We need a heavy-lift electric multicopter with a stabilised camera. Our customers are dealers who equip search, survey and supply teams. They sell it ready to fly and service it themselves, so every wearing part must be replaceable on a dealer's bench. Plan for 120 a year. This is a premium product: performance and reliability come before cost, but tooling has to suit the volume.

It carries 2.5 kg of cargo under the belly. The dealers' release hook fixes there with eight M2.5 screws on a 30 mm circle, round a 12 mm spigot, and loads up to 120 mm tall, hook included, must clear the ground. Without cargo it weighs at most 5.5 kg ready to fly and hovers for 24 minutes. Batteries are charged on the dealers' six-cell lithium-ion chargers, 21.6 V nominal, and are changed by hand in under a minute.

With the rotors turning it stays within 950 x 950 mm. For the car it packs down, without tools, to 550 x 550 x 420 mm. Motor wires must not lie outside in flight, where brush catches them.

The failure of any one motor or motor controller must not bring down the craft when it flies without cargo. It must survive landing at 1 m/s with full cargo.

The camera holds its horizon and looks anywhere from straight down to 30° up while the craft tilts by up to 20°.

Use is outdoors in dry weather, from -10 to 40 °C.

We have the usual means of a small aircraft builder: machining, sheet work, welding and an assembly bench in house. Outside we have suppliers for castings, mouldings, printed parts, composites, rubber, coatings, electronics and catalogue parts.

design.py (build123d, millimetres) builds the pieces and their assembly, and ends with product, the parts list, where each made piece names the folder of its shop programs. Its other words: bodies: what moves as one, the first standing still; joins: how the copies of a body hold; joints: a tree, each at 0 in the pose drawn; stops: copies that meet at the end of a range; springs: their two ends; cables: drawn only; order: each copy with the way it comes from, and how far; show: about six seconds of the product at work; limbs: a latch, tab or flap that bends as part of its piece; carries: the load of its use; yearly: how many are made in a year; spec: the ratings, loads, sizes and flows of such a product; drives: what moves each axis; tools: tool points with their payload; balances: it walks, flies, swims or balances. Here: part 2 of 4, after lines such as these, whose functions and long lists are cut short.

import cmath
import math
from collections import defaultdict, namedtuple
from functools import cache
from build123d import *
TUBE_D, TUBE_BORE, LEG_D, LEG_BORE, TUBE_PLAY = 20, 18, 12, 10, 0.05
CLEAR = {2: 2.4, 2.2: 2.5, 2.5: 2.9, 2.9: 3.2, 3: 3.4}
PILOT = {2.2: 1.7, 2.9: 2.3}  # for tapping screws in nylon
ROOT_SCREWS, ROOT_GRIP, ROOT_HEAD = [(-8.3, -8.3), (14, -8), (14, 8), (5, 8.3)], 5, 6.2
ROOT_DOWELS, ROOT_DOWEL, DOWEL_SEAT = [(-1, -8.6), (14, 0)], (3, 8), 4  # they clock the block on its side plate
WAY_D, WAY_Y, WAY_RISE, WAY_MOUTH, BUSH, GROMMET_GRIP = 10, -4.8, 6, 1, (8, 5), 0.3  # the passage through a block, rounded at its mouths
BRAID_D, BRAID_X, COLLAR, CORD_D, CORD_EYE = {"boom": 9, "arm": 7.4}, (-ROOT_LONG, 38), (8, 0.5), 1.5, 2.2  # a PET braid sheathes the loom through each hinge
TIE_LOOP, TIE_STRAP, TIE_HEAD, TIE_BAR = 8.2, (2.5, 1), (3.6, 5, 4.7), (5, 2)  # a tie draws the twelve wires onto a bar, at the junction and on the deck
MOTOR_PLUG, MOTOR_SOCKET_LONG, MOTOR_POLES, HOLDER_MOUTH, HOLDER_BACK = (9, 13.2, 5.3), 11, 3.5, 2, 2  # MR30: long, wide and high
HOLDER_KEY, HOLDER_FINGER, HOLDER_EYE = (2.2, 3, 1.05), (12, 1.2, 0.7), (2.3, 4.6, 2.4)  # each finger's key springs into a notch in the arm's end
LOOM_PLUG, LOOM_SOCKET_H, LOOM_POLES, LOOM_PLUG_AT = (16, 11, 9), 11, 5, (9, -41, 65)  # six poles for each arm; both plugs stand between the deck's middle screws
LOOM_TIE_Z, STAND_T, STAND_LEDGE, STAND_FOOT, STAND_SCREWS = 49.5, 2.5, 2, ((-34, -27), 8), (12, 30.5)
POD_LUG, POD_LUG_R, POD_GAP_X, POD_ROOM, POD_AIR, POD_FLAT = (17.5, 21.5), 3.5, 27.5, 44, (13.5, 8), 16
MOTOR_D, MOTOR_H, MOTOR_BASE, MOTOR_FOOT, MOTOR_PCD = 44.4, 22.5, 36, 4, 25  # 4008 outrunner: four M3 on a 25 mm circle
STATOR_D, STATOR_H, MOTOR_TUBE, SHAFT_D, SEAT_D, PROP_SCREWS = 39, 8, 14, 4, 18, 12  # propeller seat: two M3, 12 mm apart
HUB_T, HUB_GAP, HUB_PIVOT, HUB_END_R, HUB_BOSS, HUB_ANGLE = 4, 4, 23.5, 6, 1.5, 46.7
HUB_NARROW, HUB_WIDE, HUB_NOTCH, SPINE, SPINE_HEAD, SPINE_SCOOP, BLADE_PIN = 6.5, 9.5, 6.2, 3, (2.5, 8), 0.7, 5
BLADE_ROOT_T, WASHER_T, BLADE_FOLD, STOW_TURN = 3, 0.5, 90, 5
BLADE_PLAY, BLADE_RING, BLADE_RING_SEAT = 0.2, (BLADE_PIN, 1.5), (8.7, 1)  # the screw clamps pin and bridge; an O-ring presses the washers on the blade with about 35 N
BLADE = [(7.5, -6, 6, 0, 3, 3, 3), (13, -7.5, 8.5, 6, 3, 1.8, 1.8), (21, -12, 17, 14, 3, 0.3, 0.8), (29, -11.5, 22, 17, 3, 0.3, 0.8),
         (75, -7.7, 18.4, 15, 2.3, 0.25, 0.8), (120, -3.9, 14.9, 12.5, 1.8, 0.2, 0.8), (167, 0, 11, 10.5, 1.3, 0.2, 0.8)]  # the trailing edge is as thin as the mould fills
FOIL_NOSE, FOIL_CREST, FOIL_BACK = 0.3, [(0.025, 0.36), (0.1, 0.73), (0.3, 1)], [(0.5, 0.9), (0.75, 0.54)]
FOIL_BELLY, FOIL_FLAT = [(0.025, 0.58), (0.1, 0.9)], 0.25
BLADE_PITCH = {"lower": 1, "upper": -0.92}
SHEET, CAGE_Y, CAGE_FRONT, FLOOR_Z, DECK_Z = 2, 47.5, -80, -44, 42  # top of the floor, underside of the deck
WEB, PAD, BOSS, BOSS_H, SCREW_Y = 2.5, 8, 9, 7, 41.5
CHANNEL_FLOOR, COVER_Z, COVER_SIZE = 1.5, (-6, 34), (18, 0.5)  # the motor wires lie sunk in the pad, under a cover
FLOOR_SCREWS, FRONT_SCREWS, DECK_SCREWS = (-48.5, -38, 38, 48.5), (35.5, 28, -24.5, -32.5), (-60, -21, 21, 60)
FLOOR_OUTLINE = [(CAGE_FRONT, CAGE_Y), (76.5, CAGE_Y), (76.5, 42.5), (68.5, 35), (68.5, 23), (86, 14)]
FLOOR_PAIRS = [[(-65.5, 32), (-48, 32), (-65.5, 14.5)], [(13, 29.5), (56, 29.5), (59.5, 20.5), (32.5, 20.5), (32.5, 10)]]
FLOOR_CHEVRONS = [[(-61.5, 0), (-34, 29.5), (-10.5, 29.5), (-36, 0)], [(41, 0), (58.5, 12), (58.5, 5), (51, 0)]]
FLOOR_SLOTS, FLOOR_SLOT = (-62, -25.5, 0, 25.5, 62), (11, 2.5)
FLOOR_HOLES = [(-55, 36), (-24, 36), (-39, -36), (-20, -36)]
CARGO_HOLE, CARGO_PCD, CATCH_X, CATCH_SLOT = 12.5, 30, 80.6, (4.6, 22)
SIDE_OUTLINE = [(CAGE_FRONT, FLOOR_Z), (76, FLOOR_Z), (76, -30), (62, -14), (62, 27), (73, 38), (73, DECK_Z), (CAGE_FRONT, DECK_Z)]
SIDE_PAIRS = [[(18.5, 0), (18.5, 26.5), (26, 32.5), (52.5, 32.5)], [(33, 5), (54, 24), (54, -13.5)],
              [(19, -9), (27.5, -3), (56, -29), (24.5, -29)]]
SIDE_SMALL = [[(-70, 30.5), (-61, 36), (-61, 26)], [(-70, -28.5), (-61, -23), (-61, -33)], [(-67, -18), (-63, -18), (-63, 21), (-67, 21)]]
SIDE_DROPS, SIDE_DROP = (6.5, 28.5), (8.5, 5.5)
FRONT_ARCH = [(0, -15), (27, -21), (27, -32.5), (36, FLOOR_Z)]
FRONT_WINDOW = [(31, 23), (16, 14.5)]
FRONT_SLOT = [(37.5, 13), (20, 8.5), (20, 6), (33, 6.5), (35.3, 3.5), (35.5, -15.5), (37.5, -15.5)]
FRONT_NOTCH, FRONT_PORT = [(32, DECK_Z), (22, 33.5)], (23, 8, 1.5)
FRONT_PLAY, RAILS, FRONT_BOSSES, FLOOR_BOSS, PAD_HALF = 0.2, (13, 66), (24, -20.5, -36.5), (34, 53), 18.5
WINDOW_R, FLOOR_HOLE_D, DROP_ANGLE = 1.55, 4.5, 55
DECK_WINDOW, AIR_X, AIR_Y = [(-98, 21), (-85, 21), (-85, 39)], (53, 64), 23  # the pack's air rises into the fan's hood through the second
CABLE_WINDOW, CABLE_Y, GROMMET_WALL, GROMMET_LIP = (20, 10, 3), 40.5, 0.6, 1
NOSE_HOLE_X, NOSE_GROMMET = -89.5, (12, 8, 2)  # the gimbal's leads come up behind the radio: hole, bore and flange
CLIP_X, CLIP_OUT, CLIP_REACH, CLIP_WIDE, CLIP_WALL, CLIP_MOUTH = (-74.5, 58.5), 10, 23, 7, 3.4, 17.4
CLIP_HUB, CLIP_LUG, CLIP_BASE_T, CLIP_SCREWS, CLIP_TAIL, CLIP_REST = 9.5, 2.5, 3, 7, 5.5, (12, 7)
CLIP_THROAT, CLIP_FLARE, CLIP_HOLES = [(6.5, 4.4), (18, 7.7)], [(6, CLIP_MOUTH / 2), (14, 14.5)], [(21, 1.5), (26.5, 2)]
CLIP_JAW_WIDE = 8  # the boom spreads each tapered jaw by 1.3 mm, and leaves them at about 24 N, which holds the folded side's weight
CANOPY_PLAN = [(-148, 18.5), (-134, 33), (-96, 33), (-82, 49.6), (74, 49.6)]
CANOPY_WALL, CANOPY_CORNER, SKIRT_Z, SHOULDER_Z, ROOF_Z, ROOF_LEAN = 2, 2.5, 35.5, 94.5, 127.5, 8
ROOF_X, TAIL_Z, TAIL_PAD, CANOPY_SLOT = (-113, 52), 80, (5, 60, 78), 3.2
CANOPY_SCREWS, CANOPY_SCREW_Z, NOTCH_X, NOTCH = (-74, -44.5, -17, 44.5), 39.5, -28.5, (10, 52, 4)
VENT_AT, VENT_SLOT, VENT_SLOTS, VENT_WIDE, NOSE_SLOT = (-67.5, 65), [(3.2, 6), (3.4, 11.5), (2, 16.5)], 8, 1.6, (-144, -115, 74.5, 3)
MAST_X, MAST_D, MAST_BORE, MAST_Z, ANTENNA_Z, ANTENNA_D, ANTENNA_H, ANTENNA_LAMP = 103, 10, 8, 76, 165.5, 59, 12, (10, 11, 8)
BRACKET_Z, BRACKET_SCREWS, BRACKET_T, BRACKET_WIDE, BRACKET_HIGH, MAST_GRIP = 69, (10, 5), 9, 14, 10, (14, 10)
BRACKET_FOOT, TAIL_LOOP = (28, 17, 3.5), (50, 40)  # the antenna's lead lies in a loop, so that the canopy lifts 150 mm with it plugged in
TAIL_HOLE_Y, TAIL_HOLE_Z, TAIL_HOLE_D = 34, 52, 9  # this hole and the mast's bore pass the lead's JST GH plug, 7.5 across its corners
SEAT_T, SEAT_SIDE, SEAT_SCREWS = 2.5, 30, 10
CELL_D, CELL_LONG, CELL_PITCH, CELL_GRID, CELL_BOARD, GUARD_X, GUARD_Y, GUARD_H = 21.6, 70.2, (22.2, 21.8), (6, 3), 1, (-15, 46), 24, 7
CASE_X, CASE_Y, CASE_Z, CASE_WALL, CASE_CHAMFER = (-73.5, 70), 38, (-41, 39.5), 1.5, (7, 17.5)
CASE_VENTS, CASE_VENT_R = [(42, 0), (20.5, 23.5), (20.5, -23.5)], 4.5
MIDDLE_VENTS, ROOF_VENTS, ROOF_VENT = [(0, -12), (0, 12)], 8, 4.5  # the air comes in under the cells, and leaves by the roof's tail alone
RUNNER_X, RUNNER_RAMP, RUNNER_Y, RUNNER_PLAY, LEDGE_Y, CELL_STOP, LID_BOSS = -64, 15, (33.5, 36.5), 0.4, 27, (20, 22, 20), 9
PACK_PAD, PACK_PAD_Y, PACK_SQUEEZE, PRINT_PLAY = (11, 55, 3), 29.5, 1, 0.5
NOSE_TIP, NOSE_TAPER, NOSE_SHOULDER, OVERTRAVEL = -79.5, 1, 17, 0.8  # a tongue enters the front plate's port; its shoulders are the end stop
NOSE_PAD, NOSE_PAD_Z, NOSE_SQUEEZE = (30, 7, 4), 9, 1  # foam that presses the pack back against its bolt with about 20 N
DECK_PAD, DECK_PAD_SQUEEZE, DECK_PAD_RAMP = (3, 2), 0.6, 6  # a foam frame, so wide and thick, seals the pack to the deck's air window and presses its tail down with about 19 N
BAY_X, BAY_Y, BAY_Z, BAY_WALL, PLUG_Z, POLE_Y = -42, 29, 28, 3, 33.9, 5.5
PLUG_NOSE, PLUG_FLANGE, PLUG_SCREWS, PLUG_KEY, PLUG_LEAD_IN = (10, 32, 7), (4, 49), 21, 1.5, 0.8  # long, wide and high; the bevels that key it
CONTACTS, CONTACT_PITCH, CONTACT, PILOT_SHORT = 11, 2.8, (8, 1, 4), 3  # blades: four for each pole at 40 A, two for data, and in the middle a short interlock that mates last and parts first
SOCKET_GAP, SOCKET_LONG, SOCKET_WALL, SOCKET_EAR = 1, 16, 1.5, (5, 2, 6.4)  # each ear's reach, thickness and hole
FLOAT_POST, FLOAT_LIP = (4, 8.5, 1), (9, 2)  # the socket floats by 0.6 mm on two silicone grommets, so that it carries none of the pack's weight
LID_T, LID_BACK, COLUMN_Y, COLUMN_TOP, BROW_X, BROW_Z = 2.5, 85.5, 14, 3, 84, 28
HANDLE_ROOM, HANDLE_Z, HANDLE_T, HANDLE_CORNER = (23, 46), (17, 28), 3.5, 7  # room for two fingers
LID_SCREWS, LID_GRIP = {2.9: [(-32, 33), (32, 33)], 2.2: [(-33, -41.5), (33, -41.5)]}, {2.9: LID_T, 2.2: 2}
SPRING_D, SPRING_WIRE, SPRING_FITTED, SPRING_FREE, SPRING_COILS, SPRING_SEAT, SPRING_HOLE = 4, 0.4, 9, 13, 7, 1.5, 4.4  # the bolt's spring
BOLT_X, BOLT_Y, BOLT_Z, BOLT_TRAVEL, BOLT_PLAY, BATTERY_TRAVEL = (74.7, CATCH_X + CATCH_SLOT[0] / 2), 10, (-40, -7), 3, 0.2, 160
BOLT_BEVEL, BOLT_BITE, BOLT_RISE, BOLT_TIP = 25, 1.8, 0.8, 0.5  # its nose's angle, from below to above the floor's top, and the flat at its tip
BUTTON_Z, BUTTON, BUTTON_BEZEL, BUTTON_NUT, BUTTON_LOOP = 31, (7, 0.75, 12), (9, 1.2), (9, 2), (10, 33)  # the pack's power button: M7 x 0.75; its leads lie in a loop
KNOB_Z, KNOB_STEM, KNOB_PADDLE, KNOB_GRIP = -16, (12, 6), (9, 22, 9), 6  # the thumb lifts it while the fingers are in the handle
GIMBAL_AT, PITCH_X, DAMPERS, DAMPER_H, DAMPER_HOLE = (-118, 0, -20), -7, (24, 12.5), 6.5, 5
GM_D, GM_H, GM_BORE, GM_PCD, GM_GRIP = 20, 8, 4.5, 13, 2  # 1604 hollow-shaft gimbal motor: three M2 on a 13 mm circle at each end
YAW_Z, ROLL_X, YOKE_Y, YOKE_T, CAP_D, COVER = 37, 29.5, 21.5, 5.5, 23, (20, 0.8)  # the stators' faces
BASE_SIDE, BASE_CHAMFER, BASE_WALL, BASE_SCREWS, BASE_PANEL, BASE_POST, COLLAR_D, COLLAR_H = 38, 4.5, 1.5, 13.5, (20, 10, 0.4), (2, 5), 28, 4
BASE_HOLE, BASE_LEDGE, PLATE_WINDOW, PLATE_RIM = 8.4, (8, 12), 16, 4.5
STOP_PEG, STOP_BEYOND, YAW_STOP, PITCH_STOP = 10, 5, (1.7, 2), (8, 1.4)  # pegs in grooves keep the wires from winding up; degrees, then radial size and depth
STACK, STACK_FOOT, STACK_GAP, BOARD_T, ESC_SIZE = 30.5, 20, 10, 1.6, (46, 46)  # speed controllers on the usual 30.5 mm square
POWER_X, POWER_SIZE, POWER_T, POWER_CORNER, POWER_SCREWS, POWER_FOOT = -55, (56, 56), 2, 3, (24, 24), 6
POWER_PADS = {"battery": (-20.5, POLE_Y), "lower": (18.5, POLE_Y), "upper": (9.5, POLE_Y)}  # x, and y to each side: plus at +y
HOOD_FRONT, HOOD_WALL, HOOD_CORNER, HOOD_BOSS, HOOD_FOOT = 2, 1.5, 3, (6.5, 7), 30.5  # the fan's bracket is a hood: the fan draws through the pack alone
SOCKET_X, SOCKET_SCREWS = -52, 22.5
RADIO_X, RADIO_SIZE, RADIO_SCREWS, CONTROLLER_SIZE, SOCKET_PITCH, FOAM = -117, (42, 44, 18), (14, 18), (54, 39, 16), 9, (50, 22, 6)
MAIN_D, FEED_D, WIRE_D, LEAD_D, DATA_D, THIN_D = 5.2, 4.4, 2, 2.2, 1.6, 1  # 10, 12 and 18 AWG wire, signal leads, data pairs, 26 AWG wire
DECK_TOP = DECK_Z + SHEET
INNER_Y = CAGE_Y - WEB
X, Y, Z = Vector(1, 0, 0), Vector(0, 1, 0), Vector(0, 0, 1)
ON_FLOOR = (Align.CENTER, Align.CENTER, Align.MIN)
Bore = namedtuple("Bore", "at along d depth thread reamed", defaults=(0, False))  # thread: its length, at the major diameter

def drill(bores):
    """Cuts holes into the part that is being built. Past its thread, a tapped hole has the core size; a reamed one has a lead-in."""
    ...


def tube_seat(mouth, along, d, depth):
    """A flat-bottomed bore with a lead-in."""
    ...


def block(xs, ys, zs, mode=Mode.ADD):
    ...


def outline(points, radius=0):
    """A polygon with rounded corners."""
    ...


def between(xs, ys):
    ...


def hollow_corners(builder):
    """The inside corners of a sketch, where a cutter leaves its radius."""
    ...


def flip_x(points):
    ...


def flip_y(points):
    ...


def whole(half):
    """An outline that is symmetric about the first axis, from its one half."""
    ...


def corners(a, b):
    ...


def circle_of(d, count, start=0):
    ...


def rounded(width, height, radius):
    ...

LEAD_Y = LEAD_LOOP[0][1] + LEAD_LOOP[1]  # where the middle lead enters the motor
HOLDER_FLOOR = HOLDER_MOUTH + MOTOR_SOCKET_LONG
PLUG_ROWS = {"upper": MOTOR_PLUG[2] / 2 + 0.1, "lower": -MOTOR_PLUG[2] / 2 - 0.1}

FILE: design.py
def make_plug_holder():
    """Holds two motor sockets in an arm's mouth, so that the plugs stand clear of the tube. It passes through the tube, and its keys spring out at the far end."""
    (_, wide, high), (key, key_wide, key_high), (finger, thick, slit), (eye, eye_wide, eye_thick) = MOTOR_PLUG, HOLDER_KEY, HOLDER_FINGER, HOLDER_EYE
    back, radius = HOLDER_FLOOR + HOLDER_BACK, (TUBE_BORE - PRINT_PLAY) / 2
    top = radius - 0.15
    with BuildPart() as part:
        with BuildSketch(Plane.YZ):
            Circle(radius)
        extrude(amount=back)
        extrude(Plane.YZ * rounded(wide + 0.2, 2 * high + 0.4, high / 2), amount=HOLDER_FLOOR, mode=Mode.SUBTRACT)
        with BuildSketch(Plane.YZ), Locations(*[(0, z) for z in PLUG_ROWS.values()]):
            SlotCenterToCenter(2 * MOTOR_POLES, WIRE_D + 1)
        extrude(amount=back, mode=Mode.SUBTRACT)
        block((0, finger), (-key_wide / 2 - slit, key_wide / 2 + slit), (-TUBE_D, TUBE_D), Mode.SUBTRACT)
        side = [(0, top - thick), (0, top), (key - 0.6, top + key_high), (key, top + key_high), (key, top), (finger, top), (finger, top - thick)]
        for points in (side, flip_y(side)):
            extrude(Plane.XZ * outline(points), amount=key_wide / 2, both=True)
        with BuildSketch(), Locations((back, 0)):  # the shock cord's eye
            SlotCenterToCenter(2 * eye, eye_wide)
            split(bisect_by=Plane.YZ.offset(back))
            with Locations((eye, 0)):
                Circle(CORD_EYE / 2, mode=Mode.SUBTRACT)
        extrude(amount=eye_thick / 2, both=True)
    return part.part


def make_motor_connector(length):  # its contacts and key are inside
    with BuildPart() as part:
        with BuildSketch(Plane.YZ):
            SlotOverall(*MOTOR_PLUG[1:])
        extrude(amount=length)
    return part.part


# ================================================================ rotors
def make_motor_base():
    with BuildPart() as part:
        with BuildSketch():
            Circle(MOTOR_BASE / 2)
            with Locations(*circle_of(2 * POD_AIR[0], 4, 180)[:3]):
                Circle(3, mode=Mode.SUBTRACT)
            with Locations((0, MOTOR_BASE / 2)):  # the leads leave through this notch
                Rectangle(2 * WIRE_D, 2 * (MOTOR_BASE / 2 - LEAD_Y + 1.6 * WIRE_D), mode=Mode.SUBTRACT)
        extrude(amount=MOTOR_FOOT)
        Cylinder(MOTOR_TUBE / 2, MOTOR_H - 5, align=ON_FLOOR)  # the tube that holds both bearings
        drill([Bore((0, 0, 0), Z, SHAFT_D + 0.1, MOTOR_H), *[Bore((*p, 0), Z, 3, MOTOR_FOOT + 0.2) for p in circle_of(MOTOR_PCD, 4, 45)]])
    return part.part


def make_motor_windings():
    with BuildPart() as part:
        with Locations((0, 0, MOTOR_FOOT + 2.5 + STATOR_H / 2)):
            Cylinder(STATOR_D / 2, STATOR_H)
            Cylinder(STATOR_D / 2 - 1.5, STATOR_H + 3.5)  # the coils stand out above and below
            Cylinder(MOTOR_TUBE / 2, MOTOR_H, mode=Mode.SUBTRACT)
            with PolarLocations(STATOR_D / 2 - 3, 18):
                Box(10, 1.2, MOTOR_H, mode=Mode.SUBTRACT)
    return part.part


def make_motor_bell():
    rim, hub, air = MOTOR_D / 2, MOTOR_H - 4.5, STATOR_D / 2 + 0.3
    with BuildPart() as part:
        with BuildSketch(Plane.XZ):
            add(outline([(0, 0.5), (SHAFT_D / 2, 0.5), (SHAFT_D / 2, hub), (SEAT_D / 2, hub), (SEAT_D / 2, hub + 1.5), (air, hub - 1), (air, MOTOR_FOOT + 0.5),
                         (rim, MOTOR_FOOT + 0.5), (rim, hub - 0.5), (rim - 1, hub + 0.5), (air, hub + 0.5), (SEAT_D / 2, MOTOR_H - 1), (SEAT_D / 2, MOTOR_H),
                         (SHAFT_D / 2 - 0.02, MOTOR_H), (SHAFT_D / 2 - 0.02, MOTOR_H + 2.6), (SHAFT_D / 2 - 0.4, MOTOR_H + 3), (0, MOTOR_H + 3)]))
        revolve(axis=Axis.Z)
        with BuildSketch(Plane.XY.offset(hub - 2)):  # air windows between six spokes
            Circle(air - 0.8)
            Circle(SEAT_D / 2 + 1, mode=Mode.SUBTRACT)
            with PolarLocations(0, 3, 30, 180):
                Rectangle(MOTOR_D, 2.4, mode=Mode.SUBTRACT)
        extrude(amount=8, mode=Mode.SUBTRACT)
        drill([Bore((*p, MOTOR_H), -Z, 3, 4.5) for p in circle_of(PROP_SCREWS, 2, 90)])
    return part.part


def hub_base_holes():
    return [Bore((0, 0, 0), Z, SHAFT_D, HUB_T + HUB_GAP, reamed=True),
            *[Bore((x, 0, HUB_T + HUB_GAP), -Z, 3.1, HUB_T + HUB_GAP + HUB_BOSS) for x in (-HUB_PIVOT, HUB_PIVOT)]]


def make_hub_base():
    ends, stop = [(-HUB_PIVOT, 0), (HUB_PIVOT, 0)], HUB_PIVOT - HUB_END_R - 0.05
    with BuildPart() as part:
        with BuildSketch() as plan:
            add(outline(whole([(-HUB_PIVOT, 3.5), (-5, HUB_NARROW), (5, HUB_NARROW), (HUB_PIVOT, 3.5)])))
            with Locations(*ends):
                Circle(HUB_END_R)
            fillet(hollow_corners(plan), 3)
            with Locations((0, PROP_SCREWS), (0, -PROP_SCREWS)):  # notches for the propeller screws
                SlotCenterToCenter(PROP_SCREWS, HUB_NOTCH, rotation=90, mode=Mode.SUBTRACT)
        extrude(amount=HUB_T - BLADE_PLAY)
        drill([Bore((*p, HUB_T - BLADE_PLAY), -Z, *BLADE_RING_SEAT) for p in ends])
        with BuildSketch(Plane.XY.offset(HUB_T - BLADE_PLAY)) as spine:  # its heads stop the folded blades
            Rectangle(2 * stop, SPINE)
            Circle((PROP_SCREWS - HUB_NOTCH) / 2)
            with GridLocations(2 * stop - SPINE_HEAD[0], 1, 2, 1):
                Rectangle(*SPINE_HEAD)
            fillet(hollow_corners(spine), 1.6)
            with Locations(*ends):
                Circle(HUB_END_R + SPINE_SCOOP, mode=Mode.SUBTRACT)
        extrude(amount=HUB_GAP + BLADE_PLAY)
        with Locations(*ends):
            Cylinder(BLADE_PIN / 2, HUB_T + HUB_GAP, align=ON_FLOOR)
            with Locations((0, 0, -HUB_BOSS)):
                Cone(HUB_END_R - HUB_BOSS, HUB_END_R, HUB_BOSS, align=ON_FLOOR)
                Cylinder(3, HUB_BOSS, align=ON_FLOOR, mode=Mode.SUBTRACT)
        drill(hub_base_holes())
    return part.part


def hub_bridge_holes():
    return [Bore((0, 0, HUB_T), -Z, SHAFT_D, HUB_T, reamed=True), *[Bore((x, 0, HUB_T), -Z, 3, HUB_T, HUB_T) for x in (-HUB_PIVOT, HUB_PIVOT)],
            *[Bore((*p, HUB_T), -Z, 3.2, HUB_T) for p in circle_of(PROP_SCREWS, 2, 90)]]


def make_hub_bridge():
    with BuildPart() as part:
        with BuildSketch() as plan:
            add(outline(whole([(-HUB_PIVOT, HUB_END_R), (-4, HUB_WIDE - 1), (-3, HUB_WIDE), (3, HUB_WIDE), (4, HUB_WIDE - 1), (HUB_PIVOT, HUB_END_R)])))
            with GridLocations(2 * HUB_PIVOT, 1, 2, 1):
                Circle(HUB_END_R)
            fillet(hollow_corners(plan), 3)
        extrude(amount=HUB_T)
        drill(hub_bridge_holes())
    return part.part


def blade_edges(row, level):
    """Middles of the leading and the trailing edge of a section, as (y, z). The higher edge leads."""
    x, narrow, wide, angle, thick, nose, tail = row
    slope = math.tan(math.radians(angle * BLADE_PITCH[level]))
    lead, trail = (wide, narrow) if BLADE_PITCH[level] > 0 else (narrow, wide)
    return (lead, lead * slope + (FOIL_NOSE - 0.5) * (thick - nose)), (trail, trail * slope + (tail - thick) / 2)


def aerofoil(row, level):
    """The outline of a section, from the leading edge's land over the back, and home along the flat bottom."""
    ((y0, z0), (y1, z1)), (x, _, _, angle, thick, nose, tail) = blade_edges(row, level), row
    slope, top = math.tan(math.radians(angle * BLADE_PITCH[level])), thick / 2
    at = lambda share, z: Vector(x, y := y0 + share * (y1 - y0), y * slope + z)
    over, under, end = z0 - y0 * slope + nose / 2, z0 - y0 * slope - nose / 2, tail - top
    back = [at(0, over), *[at(s, over + h * (top - over)) for s, h in FOIL_CREST], *[at(s, end + h * (top - end)) for s, h in FOIL_BACK], at(1, end)]
    belly = [at(0, under), *[at(s, under - h * (under + top)) for s, h in FOIL_BELLY], *[at(s, -top) for s in (FOIL_FLAT, 0.5, 0.75, 1)]]
    curve = lambda points: Edge.make_spline(points, parameters=[math.sqrt((p.Y - y0) / (y1 - y0)) for p in points])
    if thick == nose:
        curve = lambda points: Edge.make_line(points[0], points[-1])
    return Face(Wire([curve(back), Edge.make_line(back[-1], belly[-1]), curve(belly), Edge.make_line(belly[0], back[0])]))


@cache
def blade(level):
    with BuildPart() as part:
        loft([aerofoil(row, level) for row in BLADE], ruled=True)
        with BuildSketch():
            Circle(HUB_END_R)
            Rectangle(BLADE[0][0], 2 * HUB_END_R, align=(Align.MIN, Align.CENTER))
            Circle(BLADE_PIN / 2 + 0.1, mode=Mode.SUBTRACT)
        extrude(amount=BLADE_ROOT_T / 2, both=True)
    return part.part


def other_hand(shape):
    with BuildPart() as part:
        add(shape)
        mirror(about=Plane.XZ, mode=Mode.REPLACE)
    return part.part


def make_lower_blade_ccw():
    return blade("lower")


def make_lower_blade_cw():
    return other_hand(blade("lower"))


def make_upper_blade_cw():
    return blade("upper")


def make_upper_blade_ccw():
    return other_hand(blade("upper"))


# ================================================================ cage
def make_floor():
    with BuildPart() as part:
        with BuildSketch():
            add(outline(whole(FLOOR_OUTLINE), 2))
            for window in [*FLOOR_PAIRS, *map(flip_y, FLOOR_PAIRS), *map(whole, FLOOR_CHEVRONS)]:
                add(outline(window, 0.8), mode=Mode.SUBTRACT)
            with Locations(*[(x, y) for x in FLOOR_SLOTS for y in (-SCREW_Y, SCREW_Y)]):
                SlotOverall(*FLOOR_SLOT, mode=Mode.SUBTRACT)
            with Locations(*[(x, y) for x in FLOOR_SCREWS for y in (-SCREW_Y, SCREW_Y)], *circle_of(CARGO_PCD, 8)):
                Circle(CLEAR[2.5] / 2, mode=Mode.SUBTRACT)
            with Locations(*FLOOR_HOLES):
                Circle(FLOOR_HOLE_D / 2, mode=Mode.SUBTRACT)
            Circle(CARGO_HOLE / 2, mode=Mode.SUBTRACT)
            with Locations((CATCH_X, 0)):
                RectangleRounded(*CATCH_SLOT, 0.5, mode=Mode.SUBTRACT)
        extrude(amount=SHEET)
    return part.part


def make_front_plate():
    edge = INNER_Y - FRONT_PLAY
    half = [*FRONT_ARCH, (edge, FLOOR_Z), (edge, DECK_Z), *FRONT_NOTCH]
    with BuildPart() as part:
        with BuildSketch():
            add(outline(half + flip_x(half[1:])[::-1], 1))
            add(outline(FRONT_WINDOW + flip_x(FRONT_WINDOW)[::-1], 0.6), mode=Mode.SUBTRACT)
            for slot in (FRONT_SLOT, flip_x(FRONT_SLOT)):
                add(outline(slot, 0.6), mode=Mode.SUBTRACT)
            with Locations((0, FRONT_PORT[2])):
                RectangleRounded(*FRONT_PORT[:2], 0.6, mode=Mode.SUBTRACT)
            with Locations(*[(y, z) for y in (-SCREW_Y, SCREW_Y) for z in FRONT_SCREWS]):
                Circle(CLEAR[2.5] / 2, mode=Mode.SUBTRACT)
        extrude(amount=SHEET)
    return part.part


def side_plate_holes(side):
    """side: -1 left, 1 right."""
    out, inward = side * CAGE_Y, -side * Y
    faces = [*[Bore((-side * v, out, z), inward, CLEAR[3], PAD) for v, z in ROOT_SCREWS],
             *[Bore((-side * v, out - side * PAD, z), -inward, ROOT_HEAD, PAD - ROOT_GRIP) for v, z in ROOT_SCREWS],
             *[Bore((-side * v, out, z), inward, ROOT_DOWEL[0] + 0.03, PAD, reamed=True) for v, z in ROOT_DOWELS],
             *[Bore((x, out, z), inward, 2.5, WEB, WEB) for x in CLIP_X for z in (-CLIP_SCREWS, CLIP_SCREWS)],
             *[Bore((x, out, CANOPY_SCREW_Z), inward, 2, 6.5, 5) for x in CANOPY_SCREWS]]
    edges = [*[Bore((x, side * SCREW_Y, FLOOR_Z), Z, 2.5, BOSS_H, BOSS_H) for x in FLOOR_SCREWS],
             *[Bore((x, side * SCREW_Y, DECK_Z), -Z, 2.5, BOSS_H, BOSS_H) for x in DECK_SCREWS],
             *[Bore((CAGE_FRONT + SHEET, side * SCREW_Y, z), X, 2.5, BOSS_H + 2.5, BOSS_H + 1) for z in FRONT_SCREWS]]
    return faces, edges


def side_plate(side):
    face = Plane.XZ.offset(-side * CAGE_Y)
    front, rail, way, (near, far), (upper, *lower) = CAGE_FRONT + SHEET, DECK_Z - BOSS_H, -side * WAY_Y, RAILS, FRONT_BOSSES
    with BuildPart() as part:
        with BuildSketch(face) as web:
            add(outline(SIDE_OUTLINE))
            fillet([v for v in web.vertices() if v.X > 0 and FLOOR_Z < v.Y < DECK_Z], 5)
        extrude(amount=side * WEB)
        with BuildSketch(face) as pad:  # it takes the boom's moment to the deck's and the floor's screws
            flank = [(PAD_HALF, DECK_Z), (PAD_HALF, FLOOR_Z + BOSS_H), (FLOOR_BOSS[0], FLOOR_Z + BOSS_H), (FLOOR_BOSS[0], FLOOR_Z)]
            add(outline(flank + flip_x(flank)[::-1]))
            fillet(hollow_corners(pad), 3)
        extrude(amount=side * PAD)
        with BuildSketch(face.offset(side * CHANNEL_FLOOR)), Locations((way, DECK_Z)):
            SlotCenterPoint((0, 0), (0, DECK_Z), WAY_D)
        extrude(amount=side * PAD, mode=Mode.SUBTRACT)
        with BuildSketch(face) as bosses:  # for the screws of floor, deck and front plate
            add(outline([(front, DECK_Z), (-near, DECK_Z), (-near, rail), (front + BOSS_H, rail), (front + BOSS_H, upper), (front, upper)]))
            fillet(hollow_corners(bosses), 3)
            add(between((near, far), (rail, DECK_Z)))
            add(between((front, front + BOSS_H), lower))
            for s in (-1, 1):
                add(between([s * x for x in FLOOR_BOSS], (FLOOR_Z, FLOOR_Z + BOSS_H)))
        extrude(amount=side * BOSS)
        with BuildSketch(face):
            for window in [*SIDE_PAIRS, *map(flip_x, SIDE_PAIRS), *SIDE_SMALL]:
                add(outline(window, WINDOW_R))
            for x, z in corners(*SIDE_DROPS):
                if z < 0 or x * way < 0:
                    with Locations((x, z)):
                        SlotOverall(*SIDE_DROP, rotation=math.copysign(DROP_ANGLE, x * z))
            with Locations((way, WAY_RISE / 2)):
                SlotCenterToCenter(WAY_RISE, WAY_D, rotation=90)
        extrude(amount=side * PAD, mode=Mode.SUBTRACT)
        drill([b for some in side_plate_holes(side) for b in some])
    return part.part


def make_left_side_plate():
    return side_plate(-1)


def make_right_side_plate():
    return side_plate(1)


def make_wire_cover():
    with BuildPart() as part:
        block((-COVER_SIZE[0] / 2, COVER_SIZE[0] / 2), (0, COVER_SIZE[1]), COVER_Z)
    return part.part


STACK_HOLES = corners(STACK / 2, STACK / 2)
POWER_HOLES = [(POWER_X + x, y) for x, y in corners(*POWER_SCREWS)]
RADIO_HOLES = [(RADIO_X + x, y) for x, y in corners(*RADIO_SCREWS)]
FAN_FEET = [(sum(AIR_X) / 2, y) for y in (-HOOD_FOOT, HOOD_FOOT)]
CABLE_WINDOWS = [Pos(WAY_Y, -CABLE_Y), Pos(-WAY_Y, CABLE_Y), Pos(POWER_X + POWER_PADS["battery"][0] + 1, 0) * Rot(0, 0, 90)]


def air_window(grow=0):
    return Pos(sum(AIR_X) / 2, 0) * rounded(AIR_X[1] - AIR_X[0] + 2 * grow, 2 * (AIR_Y + grow), 1 + grow)


def make_deck():
    nose = [(x + 1, y - 1) for x, y in CANOPY_PLAN[:3]]
    with BuildPart() as part:
        with BuildSketch():
            add(outline(whole([*nose, (CANOPY_PLAN[3][0] + 1, CAGE_Y), (CANOPY_PLAN[4][0], CAGE_Y)]), 2))
            with Locations(*[(x, y) for x in DECK_SCREWS for y in (-SCREW_Y, SCREW_Y)], *[(SOCKET_X, y) for y in (-SOCKET_SCREWS, SOCKET_SCREWS)]):
                Circle(CLEAR[2.5] / 2, mode=Mode.SUBTRACT)
            with Locations(*STACK_HOLES, *POWER_HOLES, *RADIO_HOLES):
                Circle(CLEAR[3] / 2, mode=Mode.SUBTRACT)
            with Locations(*FAN_FEET, *corners(*STAND_SCREWS)):
                Circle(CLEAR[2.2] / 2, mode=Mode.SUBTRACT)
            with Locations(*[(GIMBAL_AT[0] + x, y) for x, y in corners(*DAMPERS)]):
                Circle(DAMPER_HOLE / 2, mode=Mode.SUBTRACT)
            with Locations(*CABLE_WINDOWS):
                RectangleRounded(*CABLE_WINDOW, mode=Mode.SUBTRACT)
            with Locations((NOSE_HOLE_X, 0)):
                Circle(NOSE_GROMMET[0] / 2, mode=Mode.SUBTRACT)
            add([air_window(), outline(DECK_WINDOW, 2), outline(flip_y(DECK_WINDOW), 2)], mode=Mode.SUBTRACT)
        extrude(amount=SHEET)
    return part.part


def make_deck_grommet():
    with BuildPart() as part:
        extrude(rounded(*(v + k * GROMMET_GRIP / 2 for v, k in zip(CABLE_WINDOW, (2, 2, 1)))), amount=-SHEET)
        extrude(rounded(*(v + k * GROMMET_LIP for v, k in zip(CABLE_WINDOW, (2, 2, 1)))), amount=GROMMET_LIP)
        extrude(rounded(*(v - k * GROMMET_WALL for v, k in zip(CABLE_WINDOW, (2, 2, 1)))), amount=SHEET, both=True, mode=Mode.SUBTRACT)
    return part.part

def make_nose_grommet():
    hole, bore, flange = NOSE_GROMMET
    with BuildPart() as part:
        with Locations((0, 0, 0), (0, 0, -SHEET - flange)):
            Cylinder(hole / 2 + flange, flange, align=ON_FLOOR)
        with Locations((0, 0, -SHEET)):
            Cylinder(hole / 2, SHEET, align=ON_FLOOR)
        drill([Bore((0, 0, flange), -Z, bore, SHEET + 2 * flange)])
    return part.part


def make_deck_pad():
    with BuildPart() as part:
        with BuildSketch():
            add(air_window(DECK_PAD[0]))
            add(air_window(), mode=Mode.SUBTRACT)
        extrude(amount=DECK_PAD[1])
    return part.part


LOOM_TIE_Y = CHANNEL_FLOOR + 4.3 - CAGE_Y  # the loom's middle, where it leaves the deck's window


def make_loom_stand():
    """Stands beside a deck window. It holds the plugs of one side's two looms, and their tie beneath."""
    (wide, deep, high), (apart, y, z), (foot, foot_high), (bar, thick) = LOOM_PLUG, LOOM_PLUG_AT, STAND_FOOT, TIE_BAR
    face, half, loom = y + deep / 2, apart + wide / 2 + 1.5, LOOM_TIE_Y + 1.5 * WIRE_D
    across = lambda x, reach: (x - reach, x + reach)
    with BuildPart() as part:
        block(across(0, STAND_SCREWS[0] + 3.5), foot, (DECK_TOP, DECK_TOP + foot_high))
        block(across(0, STAND_SCREWS[0] + 3.5), (face, face + STAND_T), (DECK_TOP + GROMMET_LIP + PRINT_PLAY, z))
        block(across(0, half), (y - deep / 2 + 1, face + STAND_T), (z - STAND_LEDGE, z + high - 1))
        for x in (-apart, apart):
            block(across(x, wide / 2 + 0.15), (y - deep, face), (z, z + high), Mode.SUBTRACT)
            block(across(x, LOOM_POLES + WIRE_D), (y - deep, face), (z - STAND_LEDGE, z), Mode.SUBTRACT)
        block(across(WAY_Y, bar / 2), (loom, face), (LOOM_TIE_Z - 3.5, LOOM_TIE_Z + 3.5))
        block(across(WAY_Y, TIE_LOOP), (loom + thick, loom + thick + TIE_STRAP[1] + PRINT_PLAY), [LOOM_TIE_Z + s * (TIE_STRAP[0] + 1) / 2 for s in (-1, 1)], Mode.SUBTRACT)
        drill([Bore((x, y, DECK_TOP), Z, PILOT[2.2], foot_high) for x, y in corners(*STAND_SCREWS) if y < 0])
    return part.part


def make_loom_connector(high):  # its contacts, key and latch aren't drawn
    with BuildPart() as part:
        extrude(rounded(*LOOM_PLUG[:2], 1), amount=high)
    return part.part


def make_upper_deck():
    with BuildPart() as part:
        with BuildSketch():
            RectangleRounded(CONTROLLER_SIZE[0] + 2, CONTROLLER_SIZE[1] + 3, 4)
            with Locations(*STACK_HOLES):
                Circle(CLEAR[3] / 2, mode=Mode.SUBTRACT)
        extrude(amount=SHEET)
    return part.part


def make_foam_pad():
    with BuildPart() as part:
        with BuildSketch():
            RectangleRounded(*FOAM[:2], 2)
        extrude(amount=FOAM[2])
    return part.part


def make_clip_base():
    half, reach = CLIP_HUB + WASHER_T + CLIP_LUG, CLIP_WIDE / 2
    with BuildPart() as part:
        block((-reach - 1, CLIP_REST[0]), (0, CLIP_BASE_T), (-half, half))
        for z, thick in ((-half, half - CLIP_HUB), (half - CLIP_LUG, CLIP_LUG)):
            with BuildSketch(Plane.XY.offset(z)):
                Rectangle(2 * reach, CLIP_OUT, align=(Align.CENTER, Align.MIN))
                with Locations((0, CLIP_OUT)):
                    Circle(reach)
            extrude(amount=thick)
        block((reach, CLIP_REST[0]), (CLIP_BASE_T, CLIP_OUT - reach), (-CLIP_REST[1], CLIP_REST[1]))  # this rest stops the clip at both ends of its swing
        drill([Bore((0, CLIP_OUT, -half), Z, 3.2, 2 * half), *[Bore((0, 0, z), Y, CLEAR[2.5], CLIP_BASE_T) for z in (-CLIP_SCREWS, CLIP_SCREWS)]])
    return part.part


def make_clip():
    reach, jaw = CLIP_WIDE / 2, TUBE_D / 2 + CLIP_WALL
    with BuildPart() as part:
        with BuildSketch(Plane.XZ.offset(reach)):
            add(outline(whole([(0, CLIP_HUB), (reach + 1, CLIP_HUB), (CLIP_REACH - 2.4, jaw - 0.25)])))
            with Locations((CLIP_REACH, 0)):
                Circle(jaw)
                Circle(TUBE_D / 2, mode=Mode.SUBTRACT)
                add(outline(whole([(0, CLIP_MOUTH / 2), *CLIP_FLARE])), mode=Mode.SUBTRACT)
            add(outline(whole(CLIP_THROAT), 2), mode=Mode.SUBTRACT)
        extrude(amount=-CLIP_JAW_WIDE)
        Cylinder(reach, 2 * CLIP_HUB)
        block((-CLIP_TAIL, 0), (-reach, 0), (-reach, reach))  # the tail meets the rest when the clip is swung out
        drill([Bore((0, 0, -CLIP_HUB), Z, 3.3, 2 * CLIP_HUB), *[Bore((x, CLIP_JAW_WIDE / 2 - reach, -jaw), Z, d, 2 * jaw) for x, d in CLIP_HOLES]])
    return part.part


# ================================================================ canopy and antenna
def canopy_plan(inset, lean=0):
    with BuildSketch(mode=Mode.PRIVATE) as plan:
        add(outline(whole([(x, y - lean) for x, y in CANOPY_PLAN])))
        if inset:
            offset(amount=-inset, kind=Kind.INTERSECTION)
        fillet(plan.vertices(), CANOPY_CORNER)
    return plan.sketch


@cache
def canopy_body(inset):
    (nose_x, nose_y), (cheek_x, cheek_y), tail = CANOPY_PLAN[0], CANOPY_PLAN[1], CANOPY_PLAN[-1][0]
    facets = [[(nose_x, 0, SHOULDER_Z), (nose_x, 1, SHOULDER_Z), (ROOF_X[0], 0, ROOF_Z)], [(tail, 0, TAIL_Z), (tail, 1, TAIL_Z), (ROOF_X[1], 0, ROOF_Z)],
              *[[(nose_x, s * nose_y, SHOULDER_Z), (cheek_x, s * cheek_y, SHOULDER_Z), (ROOF_X[0], s * (cheek_y - ROOF_LEAN), ROOF_Z)] for s in (-1, 1)],
              [(0, 0, ROOF_Z - 0.01), (1, 0, ROOF_Z - 0.01), (0, 1, ROOF_Z - 0.01)]]
    with BuildPart() as body:
        loft([Pos(0, 0, z) * canopy_plan(inset, lean) for z, lean in ((SKIRT_Z - inset, 0), (SHOULDER_Z, 0), (ROOF_Z, ROOF_LEAN))], ruled=True)
        for a, b, c in ([Vector(p) for p in facet] for facet in facets[:None if inset else -1]):
            normal = (b - a).cross(c - a).normalized()
            split(bisect_by=Plane(a, z_dir=normal if normal.Z > 0 else -normal).offset(-inset), keep=Keep.BOTTOM)
    return body.part


BRACKET_HOLES = [(y, BRACKET_Z + z) for y, z in corners(*BRACKET_SCREWS)]


def make_canopy():
    outer, room, skirt, tail = canopy_body(0), canopy_body(CANOPY_WALL), CANOPY_PLAN[3], CANOPY_PLAN[-1][0]
    with BuildPart() as part:
        add(outer)
        add(room, mode=Mode.SUBTRACT)
        block((-200, 200), (CANOPY_WALL - skirt[1], skirt[1] - CANOPY_WALL), (0, DECK_TOP), Mode.SUBTRACT)  # the rim stands on the deck
        with BuildSketch(Plane.XZ):
            left, right = NOTCH_X - NOTCH[0] / 2, NOTCH_X + NOTCH[0] / 2
            add(outline([(-160, 20), (-160, DECK_TOP), (skirt[0], DECK_TOP), (skirt[0], SKIRT_Z + 0.1), (left, SKIRT_Z + 0.1), (left, NOTCH[1]), (right, NOTCH[1]),
                         (right, SKIRT_Z + 0.1), (90, SKIRT_Z + 0.1), (90, 20)], NOTCH[2]))
            with Locations(VENT_AT), PolarLocations(0, VENT_SLOTS):
                SlotArc(Edge.make_three_point_arc(*VENT_SLOT), VENT_WIDE)
            with Locations(((NOSE_SLOT[0] + NOSE_SLOT[1]) / 2, NOSE_SLOT[2])):
                SlotOverall(NOSE_SLOT[1] - NOSE_SLOT[0], NOSE_SLOT[3])
            with Locations(*[(x, CANOPY_SCREW_Z) for x in CANOPY_SCREWS]):
                SlotOverall(CANOPY_SLOT, CLEAR[2])  # nylon grows more than the cage
        extrude(amount=60, both=True, mode=Mode.SUBTRACT)
        block((tail - TAIL_PAD[0], tail - CANOPY_WALL / 2), (1 - skirt[1], skirt[1] - 1), TAIL_PAD[1:])  # a beam behind the antenna's bracket
        with BuildSketch(Plane.YZ.offset(tail)):  # the holes of the antenna's bracket and cable
            with Locations((TAIL_HOLE_Y, TAIL_HOLE_Z)):
                Circle(TAIL_HOLE_D / 2)
            with Locations(*BRACKET_HOLES):
                Circle(CLEAR[2.9] / 2)
        extrude(amount=-TAIL_PAD[0], mode=Mode.SUBTRACT)
    return part.part


def make_mast_bracket():
    tail, half, low = CANOPY_PLAN[-1][0], BRACKET_WIDE / 2, BRACKET_Z - BRACKET_HIGH / 2
    with BuildPart() as part:
        with BuildSketch(Plane.YZ.offset(tail)), Locations((0, BRACKET_Z)):
            RectangleRounded(*BRACKET_FOOT)
        extrude(amount=BRACKET_T)
        block((tail, MAST_X), (-half, half), (low, low + BRACKET_HIGH))
        with Locations((MAST_X, 0, low)):
            Cylinder(half, MAST_Z + MAST_GRIP[0] - low, align=ON_FLOOR)
        tube_seat((MAST_X, 0, MAST_Z + MAST_GRIP[0]), -Z, MAST_D + 0.1, MAST_GRIP[0])
        drill([Bore((MAST_X, 0, MAST_Z), -Z, MAST_BORE, MAST_Z - low), *[Bore((tail, y, z), X, PILOT[2.9], BRACKET_T) for y, z in BRACKET_HOLES]])
    return part.part


def make_tail_grommet():
    with BuildPart() as part:
        Cylinder((TAIL_HOLE_D + GROMMET_GRIP) / 2, CANOPY_WALL + GROMMET_LIP, align=ON_FLOOR)
        Cylinder(TAIL_HOLE_D / 2 + GROMMET_LIP, GROMMET_LIP, align=ON_FLOOR)
        drill([Bore((0, 0, 0), Z, LEAD_D + 0.1, CANOPY_WALL + GROMMET_LIP)])
    return part.part


ANTENNA_HOLES = corners(SEAT_SCREWS, SEAT_SCREWS)


def make_antenna_seat():
    with BuildPart() as part:
        extrude(rounded(SEAT_SIDE, SEAT_SIDE, SEAT_SIDE / 2 - SEAT_SCREWS), amount=-SEAT_T)
        with Locations((0, 0, -SEAT_T - MAST_GRIP[1])):
            Cone(BRACKET_WIDE / 2, BRACKET_WIDE / 2 + 1.5, MAST_GRIP[1], align=ON_FLOOR)
        tube_seat((0, 0, -SEAT_T - MAST_GRIP[1]), Z, MAST_D + 0.1, MAST_GRIP[1])
        drill([Bore((0, 0, 0), -Z, MAST_BORE, SEAT_T), *[Bore((x, y, 0), -Z, CLEAR[2.5], SEAT_T) for x, y in ANTENNA_HOLES]])
    return part.part


def make_antenna():
    with BuildPart() as part:
        Cylinder(ANTENNA_D / 2, ANTENNA_H, align=ON_FLOOR)
        fillet(part.edges().group_by(Axis.Z)[-1], 3)
        with Locations((0, ANTENNA_D / 2, 0), (0, -ANTENNA_D / 2, 0)):
            Box(ANTENNA_LAMP[0], 2 * ANTENNA_LAMP[1], 2 * ANTENNA_LAMP[2], mode=Mode.SUBTRACT)
        drill([Bore((x, y, 0), Z, 2.5, 5) for x, y in ANTENNA_HOLES])
    return part.part


def make_antenna_lamp():
    with BuildPart() as part:
        Cylinder(ANTENNA_D / 2, ANTENNA_LAMP[2], align=ON_FLOOR)
        with Locations((0, ANTENNA_D / 2, 0)):
            Box(ANTENNA_LAMP[0], 2 * ANTENNA_LAMP[1], 2 * ANTENNA_LAMP[2], mode=Mode.INTERSECT)
    return part.part


# ================================================================ battery
PACK_LONG, PACK_HIGH = ((count - 1) * pitch + CELL_D + 0.2 for count, pitch in zip(CELL_GRID, CELL_PITCH))
NOSE_SEAT = CAGE_FRONT + SHEET + NOSE_PAD[2] - NOSE_SQUEEZE
PACK_AT = (CASE_X[1] - PACK_PAD[2] + PACK_SQUEEZE - PACK_LONG / 2, 0, CASE_Z[0] + CASE_WALL)


def keyed(wide, high):
    """The section of the battery's plug: two bevels let it go in one way only."""
    return outline(whole([(-wide / 2, high / 2 - PLUG_KEY), (PLUG_KEY - wide / 2, high / 2), (wide / 2, high / 2)]))


def case_plan(inset):
    front, y = CASE_X[0] + inset, CASE_Y - inset
    return outline(whole([(front, y - CASE_CHAMFER[1]), (front + CASE_CHAMFER[0], y), (CASE_X[1], y)]))


def make_battery_case():
    (front, back), (low, high), wall, ledge = CASE_X, CASE_Z, CASE_Y - CASE_WALL / 2, BAY_Z - CASE_WALL
    (port_wide, port_high), port_z, shoulder = (v - PRINT_PLAY - 0.1 for v in FRONT_PORT[:2]), FRONT_PORT[2], CAGE_FRONT + SHEET + OVERTRAVEL
    with BuildPart() as room:
        extrude(Pos(0, 0, low + CASE_WALL) * case_plan(CASE_WALL), amount=high - low - 2 * CASE_WALL)
        block((front, BAY_X + BAY_WALL), (-BAY_Y - CASE_WALL, BAY_Y + CASE_WALL), (ledge, high), Mode.SUBTRACT)
    with BuildPart() as part:
        extrude(Pos(0, 0, low) * case_plan(0), amount=high - low)
        add(room.part, mode=Mode.SUBTRACT)
        block((front, BAY_X), (-BAY_Y, BAY_Y), (BAY_Z, high), Mode.SUBTRACT)  # the bay that the socket enters
        extrude(Plane.YZ.offset(BAY_X) * Pos(0, PLUG_Z) * keyed(*(v + PRINT_PLAY for v in PLUG_NOSE[1:])), amount=BAY_WALL, dir=X, mode=Mode.SUBTRACT)
        block((shoulder, front), (-NOSE_SHOULDER, NOSE_SHOULDER), (port_z - port_high / 2, port_z + port_high / 2))
        block((NOSE_SEAT, front), (-NOSE_SHOULDER, NOSE_SHOULDER), [port_z + s * (NOSE_PAD_Z + NOSE_PAD[1] / 2 + PRINT_PLAY) for s in (-1, 1)])  # the pads' seat
        with BuildSketch(Plane.YZ.offset(shoulder)), Locations((0, port_z)):
            RectangleRounded(port_wide, port_high, 1.5)
        extrude(amount=NOSE_TIP - shoulder)
        chamfer(part.edges().group_by(Axis.X)[0], NOSE_TAPER)
        for s in (-1, 1):
            runner = [s * y for y in RUNNER_Y]
            for z, slide in ((low, FLOOR_Z), (high, DECK_Z - RUNNER_PLAY)):  # runners with ramped fronts, on the floor and under the deck
                side = outline([(RUNNER_X, z), (RUNNER_X + RUNNER_RAMP, slide), (back, slide), (back, z)])
                extrude(Plane.XZ.offset(-runner[0]) * side, amount=RUNNER_Y[1] - RUNNER_Y[0], dir=s * Y)
            block((RUNNER_X, back), (s * LEDGE_Y, s * wall), (ledge, BAY_Z))  # holds the cells down
            block((front + CASE_WALL, PACK_AT[0] - PACK_LONG / 2), [s * y for y in CELL_STOP[:2]], (low + CASE_WALL / 2, CELL_STOP[2]))
            (y, z), (lower_y, _) = LID_SCREWS[2.9][1], LID_SCREWS[2.2][1]
            block((back - LID_BOSS, back), (s * (y - 3), s * wall), (z - 3, high - CASE_WALL / 2))  # bosses for the lid's screws
            block((back - LID_BOSS, back), (s * (lower_y - 3), runner[1]), (FLOOR_Z, low))
        flat, top = AIR_X[0] - DECK_PAD[0] - 1, DECK_Z - DECK_PAD[1] + DECK_PAD_SQUEEZE  # this ramp runs under the deck's pad
        extrude(Plane.XZ * outline([(flat - DECK_PAD_RAMP, high), (flat, top), (back, top), (back, high)]), amount=AIR_Y + DECK_PAD[0] + 1, both=True)
        with BuildSketch(Plane.XY.offset(low)), Locations(*CASE_VENTS, *flip_x(CASE_VENTS), *MIDDLE_VENTS):
            RegularPolygon(CASE_VENT_R, 6, rotation=30)
        extrude(amount=CASE_WALL, mode=Mode.SUBTRACT)
        with BuildSketch(Plane.XY.offset(top)), Locations((sum(AIR_X) / 2, 0)), GridLocations(1, 2 * AIR_Y / ROOF_VENTS, 1, ROOF_VENTS):
            RectangleRounded(AIR_X[1] - AIR_X[0], ROOF_VENT, 1)
        extrude(amount=high - CASE_WALL - top, mode=Mode.SUBTRACT)
        drill([*[Bore((back, y, z), -X, PILOT[d], LID_BOSS) for d, spots in LID_SCREWS.items() for y, z in spots],
               *[Bore((BAY_X, y, PLUG_Z), X, CLEAR[2.5], BAY_WALL) for y in (-PLUG_SCREWS, PLUG_SCREWS)]])
    return part.part


def make_battery_lid():
    front, (low, high), (deep, wide) = CASE_X[1], CASE_Z, HANDLE_ROOM
    with BuildPart() as part:
        block((front, front + LID_T), (-CASE_Y, CASE_Y), CASE_Z)
        block((front, LID_BACK), (-COLUMN_Y, COLUMN_Y), (low, COLUMN_TOP))
        with BuildSketch(Plane.XY.offset(HANDLE_Z[0])):
            for grow, mode in ((HANDLE_T, Mode.ADD), (0, Mode.SUBTRACT)):
                with Locations((front + LID_T, 0)):
                    RectangleRounded(2 * (deep + grow), wide + 2 * grow, HANDLE_CORNER + grow, mode=mode)
            split(bisect_by=Plane.YZ.offset(front + LID_T))
        extrude(amount=HANDLE_Z[1] - HANDLE_Z[0])
        for s in (-1, 1):
            block((front, BROW_X), (s * wide / 2, s * CASE_Y), (BROW_Z, high))
        block((BOLT_X[0] - BOLT_PLAY, BOLT_X[1] + BOLT_PLAY), (-BOLT_Y - BOLT_PLAY, BOLT_Y + BOLT_PLAY), (low, BOLT_Z[1] + BOLT_TRAVEL + 0.5), Mode.SUBTRACT)
        with BuildSketch(Plane.YZ.offset(LID_BACK)), Locations((0, KNOB_Z + BOLT_TRAVEL / 2)):
            Rectangle(KNOB_STEM[0] + PRINT_PLAY, KNOB_STEM[1] + BOLT_TRAVEL + 0.05)
        extrude(amount=BOLT_X[1] - LID_BACK, mode=Mode.SUBTRACT)
        drill([Bore((sum(BOLT_X) / 2, 0, BOLT_Z[1]), Z, SPRING_HOLE + BOLT_PLAY, SPRING_FITTED - SPRING_SEAT), Bore((front, 0, BUTTON_Z), X, BUTTON[0] + 0.3, LID_T)])
        for y, z in LID_SCREWS[2.2]:
            block((front, front + LID_GRIP[2.2]), (y - 3.5, y + 3.5), (FLOOR_Z + 0.2, low))
        for d, spots in LID_SCREWS.items():
            drill([hole for y, z in spots for hole in (Bore((front, y, z), X, CLEAR[d], LID_T), Bore((front + LID_GRIP[d], y, z), X, 2 * d + 0.4, LID_BACK - front))])
    return part.part


def make_battery_bolt():
    (front, back), tip = BOLT_X, FLOOR_Z - BOLT_BITE
    nose = back - BOLT_TIP - (BOLT_BITE + BOLT_RISE) / math.tan(math.radians(BOLT_BEVEL))
    with BuildPart() as part:
        with BuildSketch(Plane.XZ):  # the blade's nose is bevelled, so that it rides up onto the floor
            add(outline([(front, BOLT_Z[1]), (front, BOLT_Z[0]), (nose, BOLT_Z[0]), (nose, FLOOR_Z + BOLT_RISE), (back - BOLT_TIP, tip), (back, tip), (back, BOLT_Z[1])]))
        extrude(amount=BOLT_Y, both=True)
        drill([Bore((sum(BOLT_X) / 2, 0, BOLT_Z[1]), -Z, SPRING_HOLE + BOLT_PLAY, SPRING_SEAT), Bore((back, 0, KNOB_Z), -X, PILOT[2.9], back - front)])
    return part.part


def make_power_button():
    """From the lid's outer face."""
    (d, _, long), (bezel, high) = BUTTON, BUTTON_BEZEL
    with BuildPart() as part:
        Cylinder(bezel / 2, high, align=ON_FLOOR)
        chamfer(part.edges().group_by(Axis.Z)[-1], high / 2)
        with Locations((0, 0, -long)):
            Cylinder(d / 2, long, align=ON_FLOOR)
        drill([Bore((0, 0, high), -Z, d - 1, high / 4)])  # the key lies sunk, safe from the fingers in the handle
    return part.part


def make_button_nut():
    with BuildPart() as part:
        with BuildSketch():
            RegularPolygon(BUTTON_NUT[0] / 2, 6, major_radius=False)
            Circle(BUTTON[0] / 2, mode=Mode.SUBTRACT)
        extrude(amount=BUTTON_NUT[1])
    return part.part


def make_bolt_knob():
    (deep, wide, high), stem = KNOB_PADDLE, LID_BACK + PRINT_PLAY - BOLT_X[1]
    with BuildPart() as part:
        extrude(Plane.YZ * rounded(*KNOB_STEM, 1), amount=stem)
        with BuildSketch(), Locations((stem + deep / 2, 0)):
            RectangleRounded(deep, wide, 2)
        extrude(amount=high / 2, both=True)
        drill([Bore((0, 0, 0), X, CLEAR[2.9], KNOB_GRIP), Bore((KNOB_GRIP, 0, 0), X, 6.2, deep)])
    return part.part


def make_cell_pack():
    with BuildPart() as part:
        with BuildSketch(Plane.XZ), Locations((0, PACK_HIGH / 2)), GridLocations(*CELL_PITCH, *CELL_GRID):
            Circle(CELL_D / 2)
        extrude(amount=CELL_LONG / 2, both=True)
        with BuildSketch(Plane.XZ.offset(CELL_LONG / 2 + CELL_BOARD), Plane.XZ.offset(-CELL_LONG / 2)), Locations((0, PACK_HIGH / 2)):  # boards over the copper strips
            RectangleRounded(PACK_LONG, PACK_HIGH, 4)
        extrude(amount=-CELL_BOARD)
        plug_back = BAY_X + BAY_WALL + PLUG_FLANGE[0] - PACK_AT[0]
        block((plug_back, GUARD_X[1]), (-GUARD_Y, GUARD_Y), (PACK_HIGH - 1, PACK_HIGH + BOARD_T))  # management board, with the plug's foot at its front
        block(GUARD_X, (-GUARD_Y, GUARD_Y), (PACK_HIGH, PACK_HIGH + GUARD_H))
        for s in (-1, 1):
            block((plug_back, plug_back + PLUG_FLANGE[0]), (s * PLUG_NOSE[1] / 2, s * (PLUG_SCREWS - 2)), (PACK_HIGH, PLUG_Z - PACK_AT[2] + 2))
    return part.part


def make_pad(size):
    with BuildPart() as part:
        Box(*size, align=ON_FLOOR)
    return part.part


def make_battery_plug():
    """From the outer face of the bay's wall. Two screws hold its flange against the wall's back."""
    (long, wide, high), (thick, across) = PLUG_NOSE, PLUG_FLANGE
    with BuildPart() as part:
        extrude(Plane.YZ.offset(BAY_WALL) * keyed(wide, high), amount=BAY_WALL + long, dir=-X)
        chamfer(part.edges().group_by(Axis.X)[0], PLUG_LEAD_IN)
        block((BAY_WALL, BAY_WALL + thick), (-across / 2, across / 2), (-high / 2, high / 2))
        with BuildSketch(Plane.YZ.offset(-long)), GridLocations(CONTACT_PITCH, 1, CONTACTS, 1):
            Rectangle(CONTACT[1], CONTACT[2] + 0.6)
        extrude(amount=long, mode=Mode.SUBTRACT)
        drill([Bore((BAY_WALL, y, 0), X, 2.5, thick) for y in (-PLUG_SCREWS, PLUG_SCREWS)])
    return part.part


def make_battery_socket():
    """From its mouth, which is a funnel."""
    (deep, wide, high), (reach, thick, hole), (long, blade_t, blade_h) = PLUG_NOSE, SOCKET_EAR, CONTACT
    ears_x, top = SOCKET_X - BAY_X + SOCKET_GAP, DECK_Z - FLOAT_LIP[1] - PLUG_Z
    with BuildPart() as part:
        block((-SOCKET_LONG, 0), (-wide / 2 - SOCKET_WALL, wide / 2 + SOCKET_WALL), (-high / 2 - SOCKET_WALL, high / 2 + SOCKET_WALL))
        block((ears_x - reach, ears_x + reach), (-SOCKET_SCREWS - reach, SOCKET_SCREWS + reach), (top - thick, top))
        extrude(Plane.YZ * keyed(wide + 0.2, high + 0.2), amount=deep, dir=-X, mode=Mode.SUBTRACT)
        loft([Plane.YZ.offset(x) * keyed(wide + play, high + play) for x, play in ((-1.5, 0.2), (0, 0.2 + 2 * PLUG_LEAD_IN))], mode=Mode.SUBTRACT)
        with BuildSketch(), GridLocations(1, CONTACT_PITCH, 1, CONTACTS):
            add(outline(whole([(-deep, blade_t / 2), (long - deep - 1.5, blade_t / 2), (long - deep, 0.15)])))
        extrude(amount=blade_h / 2, both=True)
        block((long - deep - PILOT_SHORT, long - deep), (-blade_t, blade_t), (-blade_h / 2, blade_h / 2), Mode.SUBTRACT)
        drill([Bore((ears_x, y, top), -Z, hole, thick) for y in (-SOCKET_SCREWS, SOCKET_SCREWS)])
    return part.part


FLOAT_HIGH = 2 * FLOAT_LIP[1] + SOCKET_EAR[1]


def make_socket_grommet():
    (lip, thick), bore, neck = FLOAT_LIP, FLOAT_POST[0] / 2, SOCKET_EAR[2] / 2
    with BuildPart() as part:
        with BuildSketch(Plane.XZ), Locations((0, FLOAT_HIGH / 2)):
            add(outline(whole([(bore, FLOAT_HIGH / 2), (lip / 2, FLOAT_HIGH / 2), (lip / 2, FLOAT_HIGH / 2 - thick), (neck, FLOAT_HIGH / 2 - thick)])))
        revolve(axis=Axis.Z)
    return part.part


def make_socket_post():
    d, flange, thick = FLOAT_POST
    with BuildPart() as part:
        Cylinder(d / 2, FLOAT_HIGH, align=ON_FLOOR)
        with Locations((0, 0, -thick)):
            Cylinder(flange / 2, thick, align=ON_FLOOR)
        drill([Bore((0, 0, FLOAT_HIGH), -Z, 2.5, FLOAT_HIGH + thick)])
    return part.part


# ================================================================ gimbal
def motor_face(frame, depth):
    """Holes for one end of a gimbal motor, which lies against z = 0 of the frame from below; the cable leaves toward its x."""
    at, down = lambda p, z: tuple(frame.from_local_coords((*p, z))), -frame.z_dir
    return [hole for p in circle_of(GM_PCD, 3, 180) for hole in (Bore(at(p, GM_GRIP), down, CLEAR[2], GM_GRIP), Bore(at(p, GM_GRIP + depth), down, 4.5, depth))]


def sector(plane, radii, heights, angles, mode=Mode.ADD):
    """Part of a ring about the plane's normal."""
    section = plane.location * Rot(0, 0, angles[0]) * (Plane.XZ * between(radii, heights))
    revolve(section, Axis(plane.origin, plane.z_dir), angles[1] - angles[0], mode=mode)


def stop_groove(span):
    return span[0] - STOP_PEG - STOP_BEYOND, span[1] + STOP_PEG + STOP_BEYOND


YAW_BORE, COLLAR_Z = GM_D / 2 + 0.6, YAW_Z - COLLAR_H
YAW_PEG = Plane((0, 0, COLLAR_Z), -X, Z)
YAW_STATOR, YAW_ROTOR = Plane((0, 0, YAW_Z), X, Z), Plane((0, 0, YAW_Z - GM_H), X, -Z)
ROLL_STATOR, ROLL_ROTOR = Plane((ROLL_X, 0, 0), Z, X), Plane((ROLL_X - GM_H, 0, 0), -Y, -X)
PITCH_STATOR, PITCH_ROTOR = Plane((PITCH_X, -YOKE_Y, 0), X, -Y), Plane((0, GM_H - YOKE_Y, 0), X, Y)


def gimbal_motor_holes(turn):
    return circle_of(GM_PCD, 3, 180 + turn)


def make_gimbal_stator():
    with BuildPart() as part:
        with Locations((0, 0, -2.5)):
            Cylinder(GM_D / 2, 2.5, align=ON_FLOOR)
        with Locations((0, 0, 2.7 - GM_H)):
            Cylinder(8, GM_H - 2.7, align=ON_FLOOR)
        drill([Bore((0, 0, 0), -Z, GM_BORE + 1.1, GM_H), *[Bore((*p, 0), -Z, 2, 2.7) for p in gimbal_motor_holes(0)]])
    return part.part


def make_gimbal_rotor():
    with BuildPart() as part:
        Cylinder(GM_D / 2, GM_H - 2.8, align=ON_FLOOR)
        drill([Bore((0, 0, 2.6), Z, 16.5, GM_H)])
        Cylinder(GM_BORE / 2 + 0.5, GM_H - 2.8, align=ON_FLOOR)  # hollow shaft
        drill([Bore((0, 0, 0), Z, GM_BORE, GM_H), *[Bore((*p, 0), Z, 2, 2.6) for p in gimbal_motor_holes(0)]])
    return part.part


def make_damper():
    neck, top = DAMPER_HOLE / 2, 2 * SHEET + DAMPER_H
    with BuildPart() as part:
        with BuildSketch(Plane.XZ):
            with BuildLine():
                Polyline((3.7, SHEET), (neck, SHEET), (neck, 0), (4.5, 0), (4.5, -0.7), (4, -1.2), (0, -1.2), (0, top + 1.2), (3, top + 1.2), (3.7, top), (neck, top),
                         (neck, top - SHEET), (3.7, top - SHEET))
                ThreePointArc((3.7, top - SHEET), (5, top / 2), (3.7, SHEET))
            make_face()
        revolve(axis=Axis.Z)
    return part.part


def make_gimbal_plate():
    with BuildPart() as part:
        with BuildSketch():
            rear = [(BASE_SIDE / 2, BASE_SIDE / 2 + 1), (DAMPERS[0] + PLATE_RIM, DAMPERS[1] + PLATE_RIM)]
            add(outline(whole(flip_x(rear)[::-1] + rear), 3))
            with Locations(*corners(*DAMPERS)):
                Circle(DAMPER_HOLE / 2, mode=Mode.SUBTRACT)
            with Locations(*corners(BASE_SCREWS, BASE_SCREWS)):
                Circle(CLEAR[2.2] / 2, mode=Mode.SUBTRACT)
            RectangleRounded(PLATE_WINDOW, PLATE_WINDOW, 3, mode=Mode.SUBTRACT)
        extrude(amount=SHEET)
    return part.part
